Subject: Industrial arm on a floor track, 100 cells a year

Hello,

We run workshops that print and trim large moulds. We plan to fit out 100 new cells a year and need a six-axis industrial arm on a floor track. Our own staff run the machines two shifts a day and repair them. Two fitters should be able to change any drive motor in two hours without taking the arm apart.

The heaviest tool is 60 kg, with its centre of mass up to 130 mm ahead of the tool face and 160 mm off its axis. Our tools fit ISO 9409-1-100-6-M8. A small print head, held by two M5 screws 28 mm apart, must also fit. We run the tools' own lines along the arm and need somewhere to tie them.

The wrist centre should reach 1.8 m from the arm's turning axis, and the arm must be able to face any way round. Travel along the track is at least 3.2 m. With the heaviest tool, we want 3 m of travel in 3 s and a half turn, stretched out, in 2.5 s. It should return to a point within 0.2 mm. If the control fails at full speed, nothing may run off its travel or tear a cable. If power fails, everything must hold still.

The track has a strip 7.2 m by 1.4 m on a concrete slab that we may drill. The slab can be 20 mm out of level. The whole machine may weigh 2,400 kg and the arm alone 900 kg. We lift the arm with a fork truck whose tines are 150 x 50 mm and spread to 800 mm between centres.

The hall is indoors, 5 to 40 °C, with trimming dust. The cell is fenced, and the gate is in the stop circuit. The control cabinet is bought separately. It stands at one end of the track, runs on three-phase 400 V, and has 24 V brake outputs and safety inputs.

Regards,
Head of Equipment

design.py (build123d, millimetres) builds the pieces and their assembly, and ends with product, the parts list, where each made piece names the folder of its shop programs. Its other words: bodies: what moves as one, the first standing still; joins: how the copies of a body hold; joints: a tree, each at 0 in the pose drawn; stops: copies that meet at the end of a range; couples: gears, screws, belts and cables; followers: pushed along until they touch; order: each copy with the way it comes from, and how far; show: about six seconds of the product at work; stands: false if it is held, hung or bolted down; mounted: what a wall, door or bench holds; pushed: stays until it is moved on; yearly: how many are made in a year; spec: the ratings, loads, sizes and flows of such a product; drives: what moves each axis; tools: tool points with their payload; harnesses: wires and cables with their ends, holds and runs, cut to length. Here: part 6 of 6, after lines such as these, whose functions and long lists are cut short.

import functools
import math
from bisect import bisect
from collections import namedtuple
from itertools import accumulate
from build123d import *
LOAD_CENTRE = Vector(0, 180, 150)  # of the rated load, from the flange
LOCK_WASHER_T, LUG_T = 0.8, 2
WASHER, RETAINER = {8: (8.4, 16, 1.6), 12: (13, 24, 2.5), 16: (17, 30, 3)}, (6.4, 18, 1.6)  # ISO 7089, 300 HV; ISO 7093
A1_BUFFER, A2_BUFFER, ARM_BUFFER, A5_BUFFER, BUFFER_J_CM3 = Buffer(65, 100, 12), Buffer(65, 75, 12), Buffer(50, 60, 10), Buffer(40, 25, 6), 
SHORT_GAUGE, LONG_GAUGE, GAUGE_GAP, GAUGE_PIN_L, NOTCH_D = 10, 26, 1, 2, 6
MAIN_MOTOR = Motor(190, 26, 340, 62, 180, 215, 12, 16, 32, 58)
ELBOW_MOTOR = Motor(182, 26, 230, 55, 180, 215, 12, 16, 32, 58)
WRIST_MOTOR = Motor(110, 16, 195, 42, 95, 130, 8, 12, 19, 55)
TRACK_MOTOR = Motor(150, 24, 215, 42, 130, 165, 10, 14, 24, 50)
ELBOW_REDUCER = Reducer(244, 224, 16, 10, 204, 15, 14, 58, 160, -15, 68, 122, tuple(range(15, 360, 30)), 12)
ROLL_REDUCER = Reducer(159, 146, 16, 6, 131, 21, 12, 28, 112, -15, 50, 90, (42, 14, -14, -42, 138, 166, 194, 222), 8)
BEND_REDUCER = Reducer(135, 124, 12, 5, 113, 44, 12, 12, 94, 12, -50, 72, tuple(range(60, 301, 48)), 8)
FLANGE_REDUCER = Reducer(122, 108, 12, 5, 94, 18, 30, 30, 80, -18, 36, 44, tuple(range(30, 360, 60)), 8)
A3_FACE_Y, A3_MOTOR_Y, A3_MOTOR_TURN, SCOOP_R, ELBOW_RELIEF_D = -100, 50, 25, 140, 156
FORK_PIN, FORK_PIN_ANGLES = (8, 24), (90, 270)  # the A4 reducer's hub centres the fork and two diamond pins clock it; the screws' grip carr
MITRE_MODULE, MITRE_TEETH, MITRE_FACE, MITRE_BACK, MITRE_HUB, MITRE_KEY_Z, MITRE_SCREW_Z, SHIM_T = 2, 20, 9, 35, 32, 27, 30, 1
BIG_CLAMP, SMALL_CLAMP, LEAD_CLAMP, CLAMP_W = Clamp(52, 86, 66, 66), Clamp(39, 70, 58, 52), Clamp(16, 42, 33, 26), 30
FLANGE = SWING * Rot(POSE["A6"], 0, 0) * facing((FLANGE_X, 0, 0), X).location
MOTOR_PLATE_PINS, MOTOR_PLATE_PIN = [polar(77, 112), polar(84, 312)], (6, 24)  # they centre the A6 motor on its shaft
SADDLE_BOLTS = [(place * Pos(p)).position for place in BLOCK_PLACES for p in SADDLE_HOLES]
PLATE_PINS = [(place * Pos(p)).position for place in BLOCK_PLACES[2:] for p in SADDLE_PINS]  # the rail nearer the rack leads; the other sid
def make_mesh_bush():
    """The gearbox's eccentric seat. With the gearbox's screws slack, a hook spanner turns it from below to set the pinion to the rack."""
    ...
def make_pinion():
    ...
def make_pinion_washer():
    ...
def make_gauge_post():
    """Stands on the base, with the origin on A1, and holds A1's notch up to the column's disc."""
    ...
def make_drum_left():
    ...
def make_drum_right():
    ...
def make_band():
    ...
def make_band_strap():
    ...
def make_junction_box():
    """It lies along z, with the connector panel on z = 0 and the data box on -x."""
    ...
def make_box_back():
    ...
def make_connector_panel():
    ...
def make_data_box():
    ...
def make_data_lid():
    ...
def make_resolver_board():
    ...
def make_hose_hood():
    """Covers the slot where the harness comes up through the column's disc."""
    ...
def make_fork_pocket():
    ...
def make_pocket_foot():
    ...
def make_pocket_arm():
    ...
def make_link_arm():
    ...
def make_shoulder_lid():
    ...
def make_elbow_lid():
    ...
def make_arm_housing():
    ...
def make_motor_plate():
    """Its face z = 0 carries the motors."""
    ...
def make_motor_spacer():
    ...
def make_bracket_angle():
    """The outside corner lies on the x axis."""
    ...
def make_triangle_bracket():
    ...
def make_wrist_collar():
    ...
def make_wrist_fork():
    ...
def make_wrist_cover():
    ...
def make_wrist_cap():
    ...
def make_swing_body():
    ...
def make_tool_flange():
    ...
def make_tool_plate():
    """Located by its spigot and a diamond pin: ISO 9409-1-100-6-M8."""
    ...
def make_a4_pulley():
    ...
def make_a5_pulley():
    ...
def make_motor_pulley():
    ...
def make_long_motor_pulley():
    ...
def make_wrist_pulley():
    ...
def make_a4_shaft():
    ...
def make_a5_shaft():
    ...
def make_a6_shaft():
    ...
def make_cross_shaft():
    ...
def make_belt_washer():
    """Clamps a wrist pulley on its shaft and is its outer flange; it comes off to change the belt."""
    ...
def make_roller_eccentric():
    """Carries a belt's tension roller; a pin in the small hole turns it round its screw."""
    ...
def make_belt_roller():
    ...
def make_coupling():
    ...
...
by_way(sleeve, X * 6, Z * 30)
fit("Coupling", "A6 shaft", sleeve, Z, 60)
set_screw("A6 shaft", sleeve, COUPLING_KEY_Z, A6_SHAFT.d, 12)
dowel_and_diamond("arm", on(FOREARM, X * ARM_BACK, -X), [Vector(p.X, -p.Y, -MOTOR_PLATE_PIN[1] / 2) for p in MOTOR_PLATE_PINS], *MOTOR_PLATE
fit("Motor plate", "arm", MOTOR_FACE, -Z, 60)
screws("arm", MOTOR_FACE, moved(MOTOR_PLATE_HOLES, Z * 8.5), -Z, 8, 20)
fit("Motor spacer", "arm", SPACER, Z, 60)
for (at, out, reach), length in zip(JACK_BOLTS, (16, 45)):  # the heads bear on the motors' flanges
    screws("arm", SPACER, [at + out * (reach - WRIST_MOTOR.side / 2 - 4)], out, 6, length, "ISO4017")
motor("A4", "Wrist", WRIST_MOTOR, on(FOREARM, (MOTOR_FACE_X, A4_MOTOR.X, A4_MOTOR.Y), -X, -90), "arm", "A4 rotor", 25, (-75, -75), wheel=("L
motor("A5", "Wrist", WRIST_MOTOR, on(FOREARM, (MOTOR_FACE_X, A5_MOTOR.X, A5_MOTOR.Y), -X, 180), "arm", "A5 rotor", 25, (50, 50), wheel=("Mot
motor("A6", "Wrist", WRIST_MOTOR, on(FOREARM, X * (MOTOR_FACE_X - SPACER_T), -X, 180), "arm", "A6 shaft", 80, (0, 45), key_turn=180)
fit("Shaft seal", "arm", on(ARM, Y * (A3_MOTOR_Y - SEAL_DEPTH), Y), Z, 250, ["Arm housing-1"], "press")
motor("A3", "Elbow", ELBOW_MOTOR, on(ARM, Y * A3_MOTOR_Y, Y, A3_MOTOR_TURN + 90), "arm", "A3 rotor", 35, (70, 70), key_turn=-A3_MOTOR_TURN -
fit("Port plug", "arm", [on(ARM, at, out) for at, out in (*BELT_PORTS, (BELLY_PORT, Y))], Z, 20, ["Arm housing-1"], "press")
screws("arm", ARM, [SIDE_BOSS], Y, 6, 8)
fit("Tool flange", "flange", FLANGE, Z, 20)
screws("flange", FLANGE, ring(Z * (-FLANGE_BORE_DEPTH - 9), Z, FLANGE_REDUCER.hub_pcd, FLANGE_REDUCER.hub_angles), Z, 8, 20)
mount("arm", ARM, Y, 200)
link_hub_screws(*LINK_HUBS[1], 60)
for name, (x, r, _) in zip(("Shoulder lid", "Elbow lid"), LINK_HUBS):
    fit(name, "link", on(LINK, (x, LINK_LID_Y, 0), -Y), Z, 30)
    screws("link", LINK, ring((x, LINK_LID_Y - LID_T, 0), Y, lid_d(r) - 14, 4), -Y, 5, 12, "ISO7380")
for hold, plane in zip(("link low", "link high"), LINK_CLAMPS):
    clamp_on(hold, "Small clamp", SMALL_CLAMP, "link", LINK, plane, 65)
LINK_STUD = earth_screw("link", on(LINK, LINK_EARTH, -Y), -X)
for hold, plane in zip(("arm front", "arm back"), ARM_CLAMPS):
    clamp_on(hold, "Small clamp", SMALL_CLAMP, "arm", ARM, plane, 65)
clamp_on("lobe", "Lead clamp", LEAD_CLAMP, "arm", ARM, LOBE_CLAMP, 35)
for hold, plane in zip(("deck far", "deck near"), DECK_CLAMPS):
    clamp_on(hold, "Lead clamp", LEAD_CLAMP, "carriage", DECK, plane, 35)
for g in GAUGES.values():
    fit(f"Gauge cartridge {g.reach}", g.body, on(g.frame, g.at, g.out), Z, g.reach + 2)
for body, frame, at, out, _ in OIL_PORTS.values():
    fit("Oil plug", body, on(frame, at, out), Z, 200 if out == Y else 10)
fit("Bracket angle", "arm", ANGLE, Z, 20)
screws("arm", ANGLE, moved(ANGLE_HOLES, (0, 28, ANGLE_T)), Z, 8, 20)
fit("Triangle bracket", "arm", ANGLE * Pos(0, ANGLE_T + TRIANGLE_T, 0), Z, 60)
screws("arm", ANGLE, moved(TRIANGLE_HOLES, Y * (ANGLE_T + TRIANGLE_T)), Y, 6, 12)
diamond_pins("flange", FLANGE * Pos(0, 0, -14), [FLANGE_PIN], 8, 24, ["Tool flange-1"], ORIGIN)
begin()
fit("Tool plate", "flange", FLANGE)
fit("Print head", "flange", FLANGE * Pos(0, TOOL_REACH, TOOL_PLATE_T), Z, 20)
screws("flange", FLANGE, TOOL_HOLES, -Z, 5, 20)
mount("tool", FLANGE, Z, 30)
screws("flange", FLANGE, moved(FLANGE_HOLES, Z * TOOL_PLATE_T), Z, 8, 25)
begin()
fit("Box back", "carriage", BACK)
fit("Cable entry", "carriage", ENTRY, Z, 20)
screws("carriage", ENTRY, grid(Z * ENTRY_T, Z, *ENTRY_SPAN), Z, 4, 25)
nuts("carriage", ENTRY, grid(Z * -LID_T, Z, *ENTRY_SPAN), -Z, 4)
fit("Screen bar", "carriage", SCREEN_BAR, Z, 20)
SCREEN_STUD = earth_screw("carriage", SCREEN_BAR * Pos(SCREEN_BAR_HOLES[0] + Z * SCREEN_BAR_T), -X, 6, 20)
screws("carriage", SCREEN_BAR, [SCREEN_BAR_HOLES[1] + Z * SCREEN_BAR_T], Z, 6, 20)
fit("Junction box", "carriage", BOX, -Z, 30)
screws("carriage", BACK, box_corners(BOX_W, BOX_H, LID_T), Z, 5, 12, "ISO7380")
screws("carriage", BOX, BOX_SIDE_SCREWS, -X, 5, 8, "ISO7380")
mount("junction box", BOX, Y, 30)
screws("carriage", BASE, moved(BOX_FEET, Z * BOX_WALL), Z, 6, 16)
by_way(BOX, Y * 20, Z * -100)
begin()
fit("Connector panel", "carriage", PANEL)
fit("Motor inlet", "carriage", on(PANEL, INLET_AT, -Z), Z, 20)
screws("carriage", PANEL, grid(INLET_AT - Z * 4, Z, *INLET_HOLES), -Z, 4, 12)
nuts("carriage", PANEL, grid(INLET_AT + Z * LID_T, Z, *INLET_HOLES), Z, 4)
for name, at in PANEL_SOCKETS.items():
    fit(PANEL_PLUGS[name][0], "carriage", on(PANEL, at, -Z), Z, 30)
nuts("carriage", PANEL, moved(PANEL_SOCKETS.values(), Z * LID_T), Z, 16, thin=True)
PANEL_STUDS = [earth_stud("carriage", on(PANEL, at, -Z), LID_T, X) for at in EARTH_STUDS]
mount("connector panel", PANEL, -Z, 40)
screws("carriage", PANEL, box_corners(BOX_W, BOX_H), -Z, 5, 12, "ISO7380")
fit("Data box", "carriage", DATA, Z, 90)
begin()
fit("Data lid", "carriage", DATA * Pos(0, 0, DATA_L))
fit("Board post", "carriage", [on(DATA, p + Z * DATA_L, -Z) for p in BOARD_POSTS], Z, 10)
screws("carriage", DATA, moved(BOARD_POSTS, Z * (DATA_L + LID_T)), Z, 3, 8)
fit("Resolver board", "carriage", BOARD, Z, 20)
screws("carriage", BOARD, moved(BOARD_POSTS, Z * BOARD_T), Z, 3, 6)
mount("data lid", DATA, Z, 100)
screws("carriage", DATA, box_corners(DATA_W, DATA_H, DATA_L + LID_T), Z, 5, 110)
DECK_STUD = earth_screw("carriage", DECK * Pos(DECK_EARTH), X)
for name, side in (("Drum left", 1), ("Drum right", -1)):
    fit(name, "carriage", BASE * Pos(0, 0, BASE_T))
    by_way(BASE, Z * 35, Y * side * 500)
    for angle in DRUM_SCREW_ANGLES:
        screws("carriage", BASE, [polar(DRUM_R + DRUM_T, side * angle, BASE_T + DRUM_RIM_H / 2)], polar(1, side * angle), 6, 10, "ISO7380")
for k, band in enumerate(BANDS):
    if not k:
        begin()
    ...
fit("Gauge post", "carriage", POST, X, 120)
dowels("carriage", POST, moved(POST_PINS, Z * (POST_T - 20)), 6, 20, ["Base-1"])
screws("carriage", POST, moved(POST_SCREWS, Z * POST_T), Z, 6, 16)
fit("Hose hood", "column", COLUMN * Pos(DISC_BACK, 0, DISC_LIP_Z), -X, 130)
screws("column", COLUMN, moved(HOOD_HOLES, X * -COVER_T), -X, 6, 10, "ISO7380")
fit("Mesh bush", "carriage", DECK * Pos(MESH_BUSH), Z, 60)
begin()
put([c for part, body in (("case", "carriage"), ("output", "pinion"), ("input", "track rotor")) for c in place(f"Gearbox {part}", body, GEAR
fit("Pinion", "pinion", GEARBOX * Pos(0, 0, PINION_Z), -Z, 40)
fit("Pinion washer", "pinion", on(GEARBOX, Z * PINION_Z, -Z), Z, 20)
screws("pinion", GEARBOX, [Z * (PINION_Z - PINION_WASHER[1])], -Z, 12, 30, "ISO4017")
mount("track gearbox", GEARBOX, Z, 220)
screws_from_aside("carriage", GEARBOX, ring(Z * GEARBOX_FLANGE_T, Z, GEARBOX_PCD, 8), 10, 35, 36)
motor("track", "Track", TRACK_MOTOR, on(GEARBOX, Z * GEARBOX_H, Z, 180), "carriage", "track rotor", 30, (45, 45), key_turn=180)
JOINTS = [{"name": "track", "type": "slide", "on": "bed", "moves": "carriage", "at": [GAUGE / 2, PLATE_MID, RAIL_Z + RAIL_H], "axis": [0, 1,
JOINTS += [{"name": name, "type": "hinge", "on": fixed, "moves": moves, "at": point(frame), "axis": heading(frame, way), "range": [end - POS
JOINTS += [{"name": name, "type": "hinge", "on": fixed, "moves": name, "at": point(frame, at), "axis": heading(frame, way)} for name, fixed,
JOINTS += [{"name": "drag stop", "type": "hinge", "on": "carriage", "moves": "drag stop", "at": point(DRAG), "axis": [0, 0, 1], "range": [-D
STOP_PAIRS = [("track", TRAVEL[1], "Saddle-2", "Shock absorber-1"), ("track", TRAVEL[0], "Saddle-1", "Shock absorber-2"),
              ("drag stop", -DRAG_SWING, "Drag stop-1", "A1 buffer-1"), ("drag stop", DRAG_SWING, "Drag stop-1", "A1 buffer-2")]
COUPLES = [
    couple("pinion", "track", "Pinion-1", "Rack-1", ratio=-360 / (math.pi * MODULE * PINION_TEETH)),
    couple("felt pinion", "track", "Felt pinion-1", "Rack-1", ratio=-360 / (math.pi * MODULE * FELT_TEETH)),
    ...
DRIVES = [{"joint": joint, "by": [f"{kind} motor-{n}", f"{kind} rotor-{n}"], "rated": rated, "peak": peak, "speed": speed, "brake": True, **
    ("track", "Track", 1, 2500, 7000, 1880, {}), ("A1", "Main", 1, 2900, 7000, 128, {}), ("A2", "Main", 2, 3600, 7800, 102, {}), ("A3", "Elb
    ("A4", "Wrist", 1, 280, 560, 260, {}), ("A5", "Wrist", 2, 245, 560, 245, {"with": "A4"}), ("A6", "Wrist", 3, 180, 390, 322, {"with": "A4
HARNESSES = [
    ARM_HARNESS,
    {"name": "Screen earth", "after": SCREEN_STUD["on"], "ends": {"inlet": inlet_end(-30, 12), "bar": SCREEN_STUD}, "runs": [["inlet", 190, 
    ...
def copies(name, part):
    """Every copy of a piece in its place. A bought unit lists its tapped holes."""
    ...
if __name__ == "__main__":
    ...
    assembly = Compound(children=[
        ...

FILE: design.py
        *copies("Shaft seal", make_shaft_seal()),  # Shaft seal
        *copies("Main motor", make_motor(MAIN_MOTOR)),  # Main motor
        *copies("Main rotor", make_rotor(MAIN_MOTOR)),  # Main rotor
        *copies("Motor socket", make_motor_socket()),  # Motor socket
        *copies("Pocket foot", make_pocket_foot()),  # Pocket foot
        *copies("Pocket arm", make_pocket_arm()),  # Pocket arm
        *copies("Fork pocket", make_fork_pocket()),  # Fork pocket
        *copies("Hex bolt M16x40", make_screw("ISO4017", 16, 40)),  # Hex bolt M16x40
        *copies("Arm buffer", make_buffer(ARM_BUFFER)),  # Arm buffer
        *copies("A2 buffer", make_buffer(A2_BUFFER)),  # A2 buffer
        *copies("Link arm", make_link_arm()),  # Link arm
        *copies("Washer M16", make_washer(*WASHER[16])),  # Washer M16
        *copies("Arm housing", make_arm_housing()),  # Arm housing
        *copies("Elbow reducer case", make_reducer_case(ELBOW_REDUCER)),  # Elbow reducer case
        *copies("Elbow reducer hub", make_reducer_hub(ELBOW_REDUCER)),  # Elbow reducer hub
        *copies("Elbow reducer input", make_reducer_input(ELBOW_REDUCER, A3_MOTOR_Y - A3_FACE_Y)),  # Elbow reducer input
        *copies("Screw M10x30", make_screw("ISO4762", 10, 30)),  # Screw M10x30
        *copies("A4 shaft", make_a4_shaft()),  # A4 shaft
        *copies("Circlip 30", make_circlip(30)),  # Circlip 30
        *copies("Key 5", make_key(5)),  # Key 5
        *copies("Roll reducer case", make_reducer_case(ROLL_REDUCER)),  # Roll reducer case
        *copies("Roll reducer hub", make_reducer_hub(ROLL_REDUCER)),  # Roll reducer hub
        *copies("Roll reducer input", make_reducer_input(ROLL_REDUCER)),  # Roll reducer input
        *copies("Diamond pin 8x24", make_diamond_pin(*FORK_PIN)),  # Diamond pin 8x24
        *copies("Set screw M5x6", make_screw("ISO4026", 5, 6)),  # Set screw M5x6
        *copies("Wrist collar", make_wrist_collar()),  # Wrist collar
        *copies("Screw M6x45", make_screw("ISO4762", 6, 45)),  # Screw M6x45
        *copies("Bearing 6006 inner", make_bearing_ring("6006", False)),  # Bearing 6006 inner
        *copies("Bearing 6006 outer", make_bearing_ring("6006", True)),  # Bearing 6006 outer
        *copies("Retaining washer", make_washer(*RETAINER)),  # Retaining washer
        *copies("Button screw M6x12", make_screw("ISO7380", 6, 12)),  # Button screw M6x12
        *copies("Wrist fork", make_wrist_fork()),  # Wrist fork
        *copies("Bearing 6001 inner", make_bearing_ring("6001", False)),  # Bearing 6001 inner
        *copies("Bearing 6001 outer", make_bearing_ring("6001", True)),  # Bearing 6001 outer
        *copies("A6 shaft", make_a6_shaft()),  # A6 shaft
        *copies("Circlip 12", make_circlip(12)),  # Circlip 12
        *copies("Key 4", make_key(4)),  # Key 4
        *copies("Mitre gear 12", make_mitre_gear(12)),  # Mitre gear 12
        *copies("Set screw M5x8", make_screw("ISO4026", 5, 8)),  # Set screw M5x8
        *copies("Shim 12", make_washer(12.1, 17, SHIM_T)),  # Shim 12
        *copies("A5 shaft", make_a5_shaft()),  # A5 shaft
        *copies("Steady bush 12", make_steady_bush()),  # Steady bush 12
        *copies("Tube seal", make_tube_seal()),  # Tube seal
        *copies("Circlip 20", make_circlip(20)),  # Circlip 20
        *copies("Bearing 6204 inner", make_bearing_ring("6204", False)),  # Bearing 6204 inner
        *copies("Bearing 6204 outer", make_bearing_ring("6204", True)),  # Bearing 6204 outer
        *copies("Shim 20", make_washer(20.1, 28, SHIM_T)),  # Shim 20
        *copies("Mitre gear 20", make_mitre_gear(20)),  # Mitre gear 20
        *copies("Set screw M5x5", make_screw("ISO4026", 5, 5)),  # Set screw M5x5
        *copies("Screw M8x100", make_screw("ISO4762", 8, 100)),  # Screw M8x100
        *copies("Washer M8", make_washer(*WASHER[8])),  # Washer M8
        *copies("Swing body", make_swing_body()),  # Swing body
        *copies("Bearing 6909 inner", make_bearing_ring("6909", False)),  # Bearing 6909 inner
        *copies("Bearing 6909 outer", make_bearing_ring("6909", True)),  # Bearing 6909 outer
        *copies("Flange reducer case", make_reducer_case(FLANGE_REDUCER)),  # Flange reducer case
        *copies("Flange reducer hub", make_reducer_hub(FLANGE_REDUCER)),  # Flange reducer hub
        *copies("Flange reducer input", make_reducer_input(FLANGE_REDUCER)),  # Flange reducer input
        *copies("Screw M5x35", make_screw("ISO4762", 5, 35)),  # Screw M5x35
        *copies("A5 buffer", make_buffer(A5_BUFFER)),  # A5 buffer
        *copies("Bend reducer case", make_reducer_case(BEND_REDUCER)),  # Bend reducer case
        *copies("Bend reducer hub", make_reducer_hub(BEND_REDUCER)),  # Bend reducer hub
        *copies("Bend reducer input", make_reducer_input(BEND_REDUCER)),  # Bend reducer input
        *copies("Wrist pulley", make_wrist_pulley()),  # Wrist pulley
        *copies("Screw M5x20", make_screw("ISO4762", 5, 20)),  # Screw M5x20
        *copies("Screw M8x70", make_screw("ISO4762", 8, 70)),  # Screw M8x70
        *copies("Bearing cartridge", make_bearing_cartridge()),  # Bearing cartridge
        *copies("Cross shaft", make_cross_shaft()),  # Cross shaft
        *copies("Screw M5x16", make_screw("ISO4762", 5, 16)),  # Screw M5x16
        *copies("A5 wrist belt", make_belt(*BELTS["A5 wrist belt"])),  # A5 wrist belt
        *copies("Belt washer", make_belt_washer()),  # Belt washer
        *copies("Button screw M4x10", make_screw("ISO7380", 4, 10)),  # Button screw M4x10
        *copies("Belt roller", make_belt_roller()),  # Belt roller
        *copies("Bearing 6804 inner", make_bearing_ring("6804", False)),  # Bearing 6804 inner
        *copies("Bearing 6804 outer", make_bearing_ring("6804", True)),  # Bearing 6804 outer
        *copies("Roller eccentric", make_roller_eccentric()),  # Roller eccentric
        *copies("Button screw M5x30", make_screw("ISO7380", 5, 30)),  # Button screw M5x30
        *copies("Wrist cover", make_wrist_cover()),  # Wrist cover
        *copies("Screw M5x30", make_screw("ISO4762", 5, 30)),  # Screw M5x30
        *copies("Wrist cap", make_wrist_cap()),  # Wrist cap
        *copies("Screw M6x8", make_screw("ISO4762", 6, 8)),  # Screw M6x8
        *copies("Button screw M5x12", make_screw("ISO7380", 5, 12)),  # Button screw M5x12
        *copies("Button screw M5x8", make_screw("ISO7380", 5, 8)),  # Button screw M5x8
        *copies("A6 wrist belt", make_belt(*BELTS["A6 wrist belt"])),  # A6 wrist belt
        *copies("A4 pulley", make_a4_pulley()),  # A4 pulley
        *copies("Bearing 6904 inner", make_bearing_ring("6904", False)),  # Bearing 6904 inner
        *copies("Bearing 6904 outer", make_bearing_ring("6904", True)),  # Bearing 6904 outer
        *copies("A4 belt", make_belt(*BELTS["A4 belt"])),  # A4 belt
        *copies("A5 pulley", make_a5_pulley()),  # A5 pulley
        *copies("A5 belt", make_belt(*BELTS["A5 belt"])),  # A5 belt
        *copies("Coupling", make_coupling()),  # Coupling
        *copies("Set screw M5x12", make_screw("ISO4026", 5, 12)),  # Set screw M5x12

        *copies("Motor plate", make_motor_plate()),  # Motor plate
        *copies("Dowel 6x24", make_dowel(*MOTOR_PLATE_PIN)),  # Dowel 6x24
        *copies("Diamond pin 6x24", make_diamond_pin(*MOTOR_PLATE_PIN)),  # Diamond pin 6x24
        *copies("Motor spacer", make_motor_spacer()),  # Motor spacer
        *copies("Hex bolt M6x16", make_screw("ISO4017", 6, 16)),  # Hex bolt M6x16
        *copies("Hex bolt M6x45", make_screw("ISO4017", 6, 45)),  # Hex bolt M6x45
        *copies("Wrist motor", make_motor(WRIST_MOTOR)),  # Wrist motor
        *copies("Wrist rotor", make_rotor(WRIST_MOTOR)),  # Wrist rotor
        *copies("Motor pulley", make_motor_pulley()),  # Motor pulley
        *copies("Long motor pulley", make_long_motor_pulley()),  # Long motor pulley
        *copies("Screw M8x25", make_screw("ISO4762", 8, 25)),  # Screw M8x25
        *copies("Screw M8x80", make_screw("ISO4762", 8, 80)),  # Screw M8x80
        *copies("Elbow motor", make_motor(ELBOW_MOTOR)),  # Elbow motor
        *copies("Elbow rotor", make_rotor(ELBOW_MOTOR)),  # Elbow rotor
        *copies("Port plug", make_port_plug()),  # Port plug
        *copies("Tool flange", make_tool_flange()),  # Tool flange
        *copies("Washer M12", make_washer(*WASHER[12])),  # Washer M12
        *copies("Screw M12x60", make_screw("ISO4762", 12, 60)),  # Screw M12x60
        *copies("Shoulder lid", make_shoulder_lid()),  # Shoulder lid
        *copies("Elbow lid", make_elbow_lid()),  # Elbow lid
        *copies("Small clamp", make_clamp(SMALL_CLAMP)),  # Small clamp
        *copies("Screw M6x65", make_screw("ISO4762", 6, 65)),  # Screw M6x65
        *copies("Lead clamp", make_clamp(LEAD_CLAMP)),  # Lead clamp
        *copies("Screw M6x35", make_screw("ISO4762", 6, 35)),  # Screw M6x35
        *copies("Gauge cartridge 26", make_gauge_cartridge(LONG_GAUGE)),  # Gauge cartridge 26
        *copies("Gauge cartridge 10", make_gauge_cartridge(SHORT_GAUGE)),  # Gauge cartridge 10
        *copies("Bracket angle", make_bracket_angle()),  # Bracket angle
        *copies("Triangle bracket", make_triangle_bracket()),  # Triangle bracket
        *copies("Screw M6x12", make_screw("ISO4762", 6, 12)),  # Screw M6x12
        *copies("Tool plate", make_tool_plate()),  # Tool plate
        *copies("Print head", make_print_head()),  # Print head
        *copies("Box back", make_box_back()),  # Box back
        *copies("Cable entry", make_cable_entry()),  # Cable entry
        *copies("Screen bar", make_screen_bar()),  # Screen bar
        *copies("Screw M4x25", make_screw("ISO4762", 4, 25)),  # Screw M4x25
        *copies("Nut M4", make_nut(4)),  # Nut M4
        *copies("Junction box", make_junction_box()),  # Junction box
        *copies("Connector panel", make_connector_panel()),  # Connector panel
        *copies("Motor inlet", make_motor_inlet()),  # Motor inlet
        *copies("Screw M4x12", make_screw("ISO4762", 4, 12)),  # Screw M4x12
        *copies("Panel socket", make_panel_socket(12)),  # Panel socket
        *copies("Data socket", make_panel_socket(17)),  # Data socket
        *copies("Thin nut M16", make_nut(16, True)),  # Thin nut M16
        *copies("Screw M6x20", make_screw("ISO4762", 6, 20)),  # Screw M6x20
        *copies("Lock washer M6", make_washer(6.4, 11, LOCK_WASHER_T)),  # Lock washer M6
        *copies("Data box", make_data_box()),  # Data box
        *copies("Data lid", make_data_lid()),  # Data lid
        *copies("Board post", make_board_post()),  # Board post
        *copies("Screw M3x8", make_screw("ISO4762", 3, 8)),  # Screw M3x8
        *copies("Resolver board", make_resolver_board()),  # Resolver board
        *copies("Screw M3x6", make_screw("ISO4762", 3, 6)),  # Screw M3x6
        *copies("Screw M5x110", make_screw("ISO4762", 5, 110)),  # Screw M5x110
        *copies("Drum left", make_drum_left()),  # Drum left
        *copies("Drum right", make_drum_right()),  # Drum right
        *copies("Band", make_band()),  # Band
        *copies("Band strap", make_band_strap()),  # Band strap
        *copies("Button screw M6x8", make_screw("ISO7380", 6, 8)),  # Button screw M6x8
        *copies("Gauge post", make_gauge_post()),  # Gauge post
        *copies("Dowel 6x20", make_dowel(6, 20)),  # Dowel 6x20
        *copies("Hose hood", make_hose_hood()),  # Hose hood
        *copies("Mesh bush", make_mesh_bush()),  # Mesh bush
        *copies("Gearbox case", make_gearbox_case()),  # Gearbox case
        *copies("Gearbox output", make_gearbox_output()),  # Gearbox output
        *copies("Gearbox input", make_gearbox_input()),  # Gearbox input
        *copies("Pinion", make_pinion()),  # Pinion
        *copies("Pinion washer", make_pinion_washer()),  # Pinion washer
        *copies("Hex bolt M12x30", make_screw("ISO4017", 12, 30)),  # Hex bolt M12x30
        *copies("Screw M10x35", make_screw("ISO4762", 10, 35)),  # Screw M10x35
        *copies("Track motor", make_motor(TRACK_MOTOR)),  # Track motor
        *copies("Track rotor", make_rotor(TRACK_MOTOR)),  # Track rotor
    ])

product = {
    "name": "Six-axis industrial arm on a floor track",
    "yearly": 100,
    "pieces": PIECES,
    "bodies": BODIES,
    "joins": JOINS,
    "joints": JOINTS,
    "couples": COUPLES,
    "drives": DRIVES,
    "stops": [{"joint": joint, "at": at, "between": pair} for joint, at, *pair in STOP_PAIRS],
    "followers": [{"joint": "drag stop", "between": ["Drag stop-1", "Stop lug-1"], "pushed": True}],
    "tools": [{"on": "Tool flange-1", "at": point(FLANGE, LOAD_CENTRE), "payload_kg": 60}],
    "harnesses": HARNESSES,
    "order": BENCHES[0],
    "stands": False,
    "mounted": SOLES + ANCHORS,
    "show": [
        {"move": {"track": -1700, "A1": -25, "A2": 25, "A3": -30, "A5": 20}, "seconds": 1.5},
        {"move": {"track": 400, "A1": 30, "A2": 35, "A3": -25, "A6": 120}, "seconds": 2},
        {"move": {"A1": 95, "A2": -10, "A3": -45, "A4": 90, "A5": -80, "A6": -90}, "seconds": 1.5},
        {"move": {"track": 0, "A1": 0, "A2": 0, "A3": 0, "A4": 0, "A5": 0, "A6": 0}, "seconds": 1.5},
    ],
    "spec": {"grams": 2035000, "volts": 400, "mates": [["Tool flange-1", "PCD 100"]]},
}
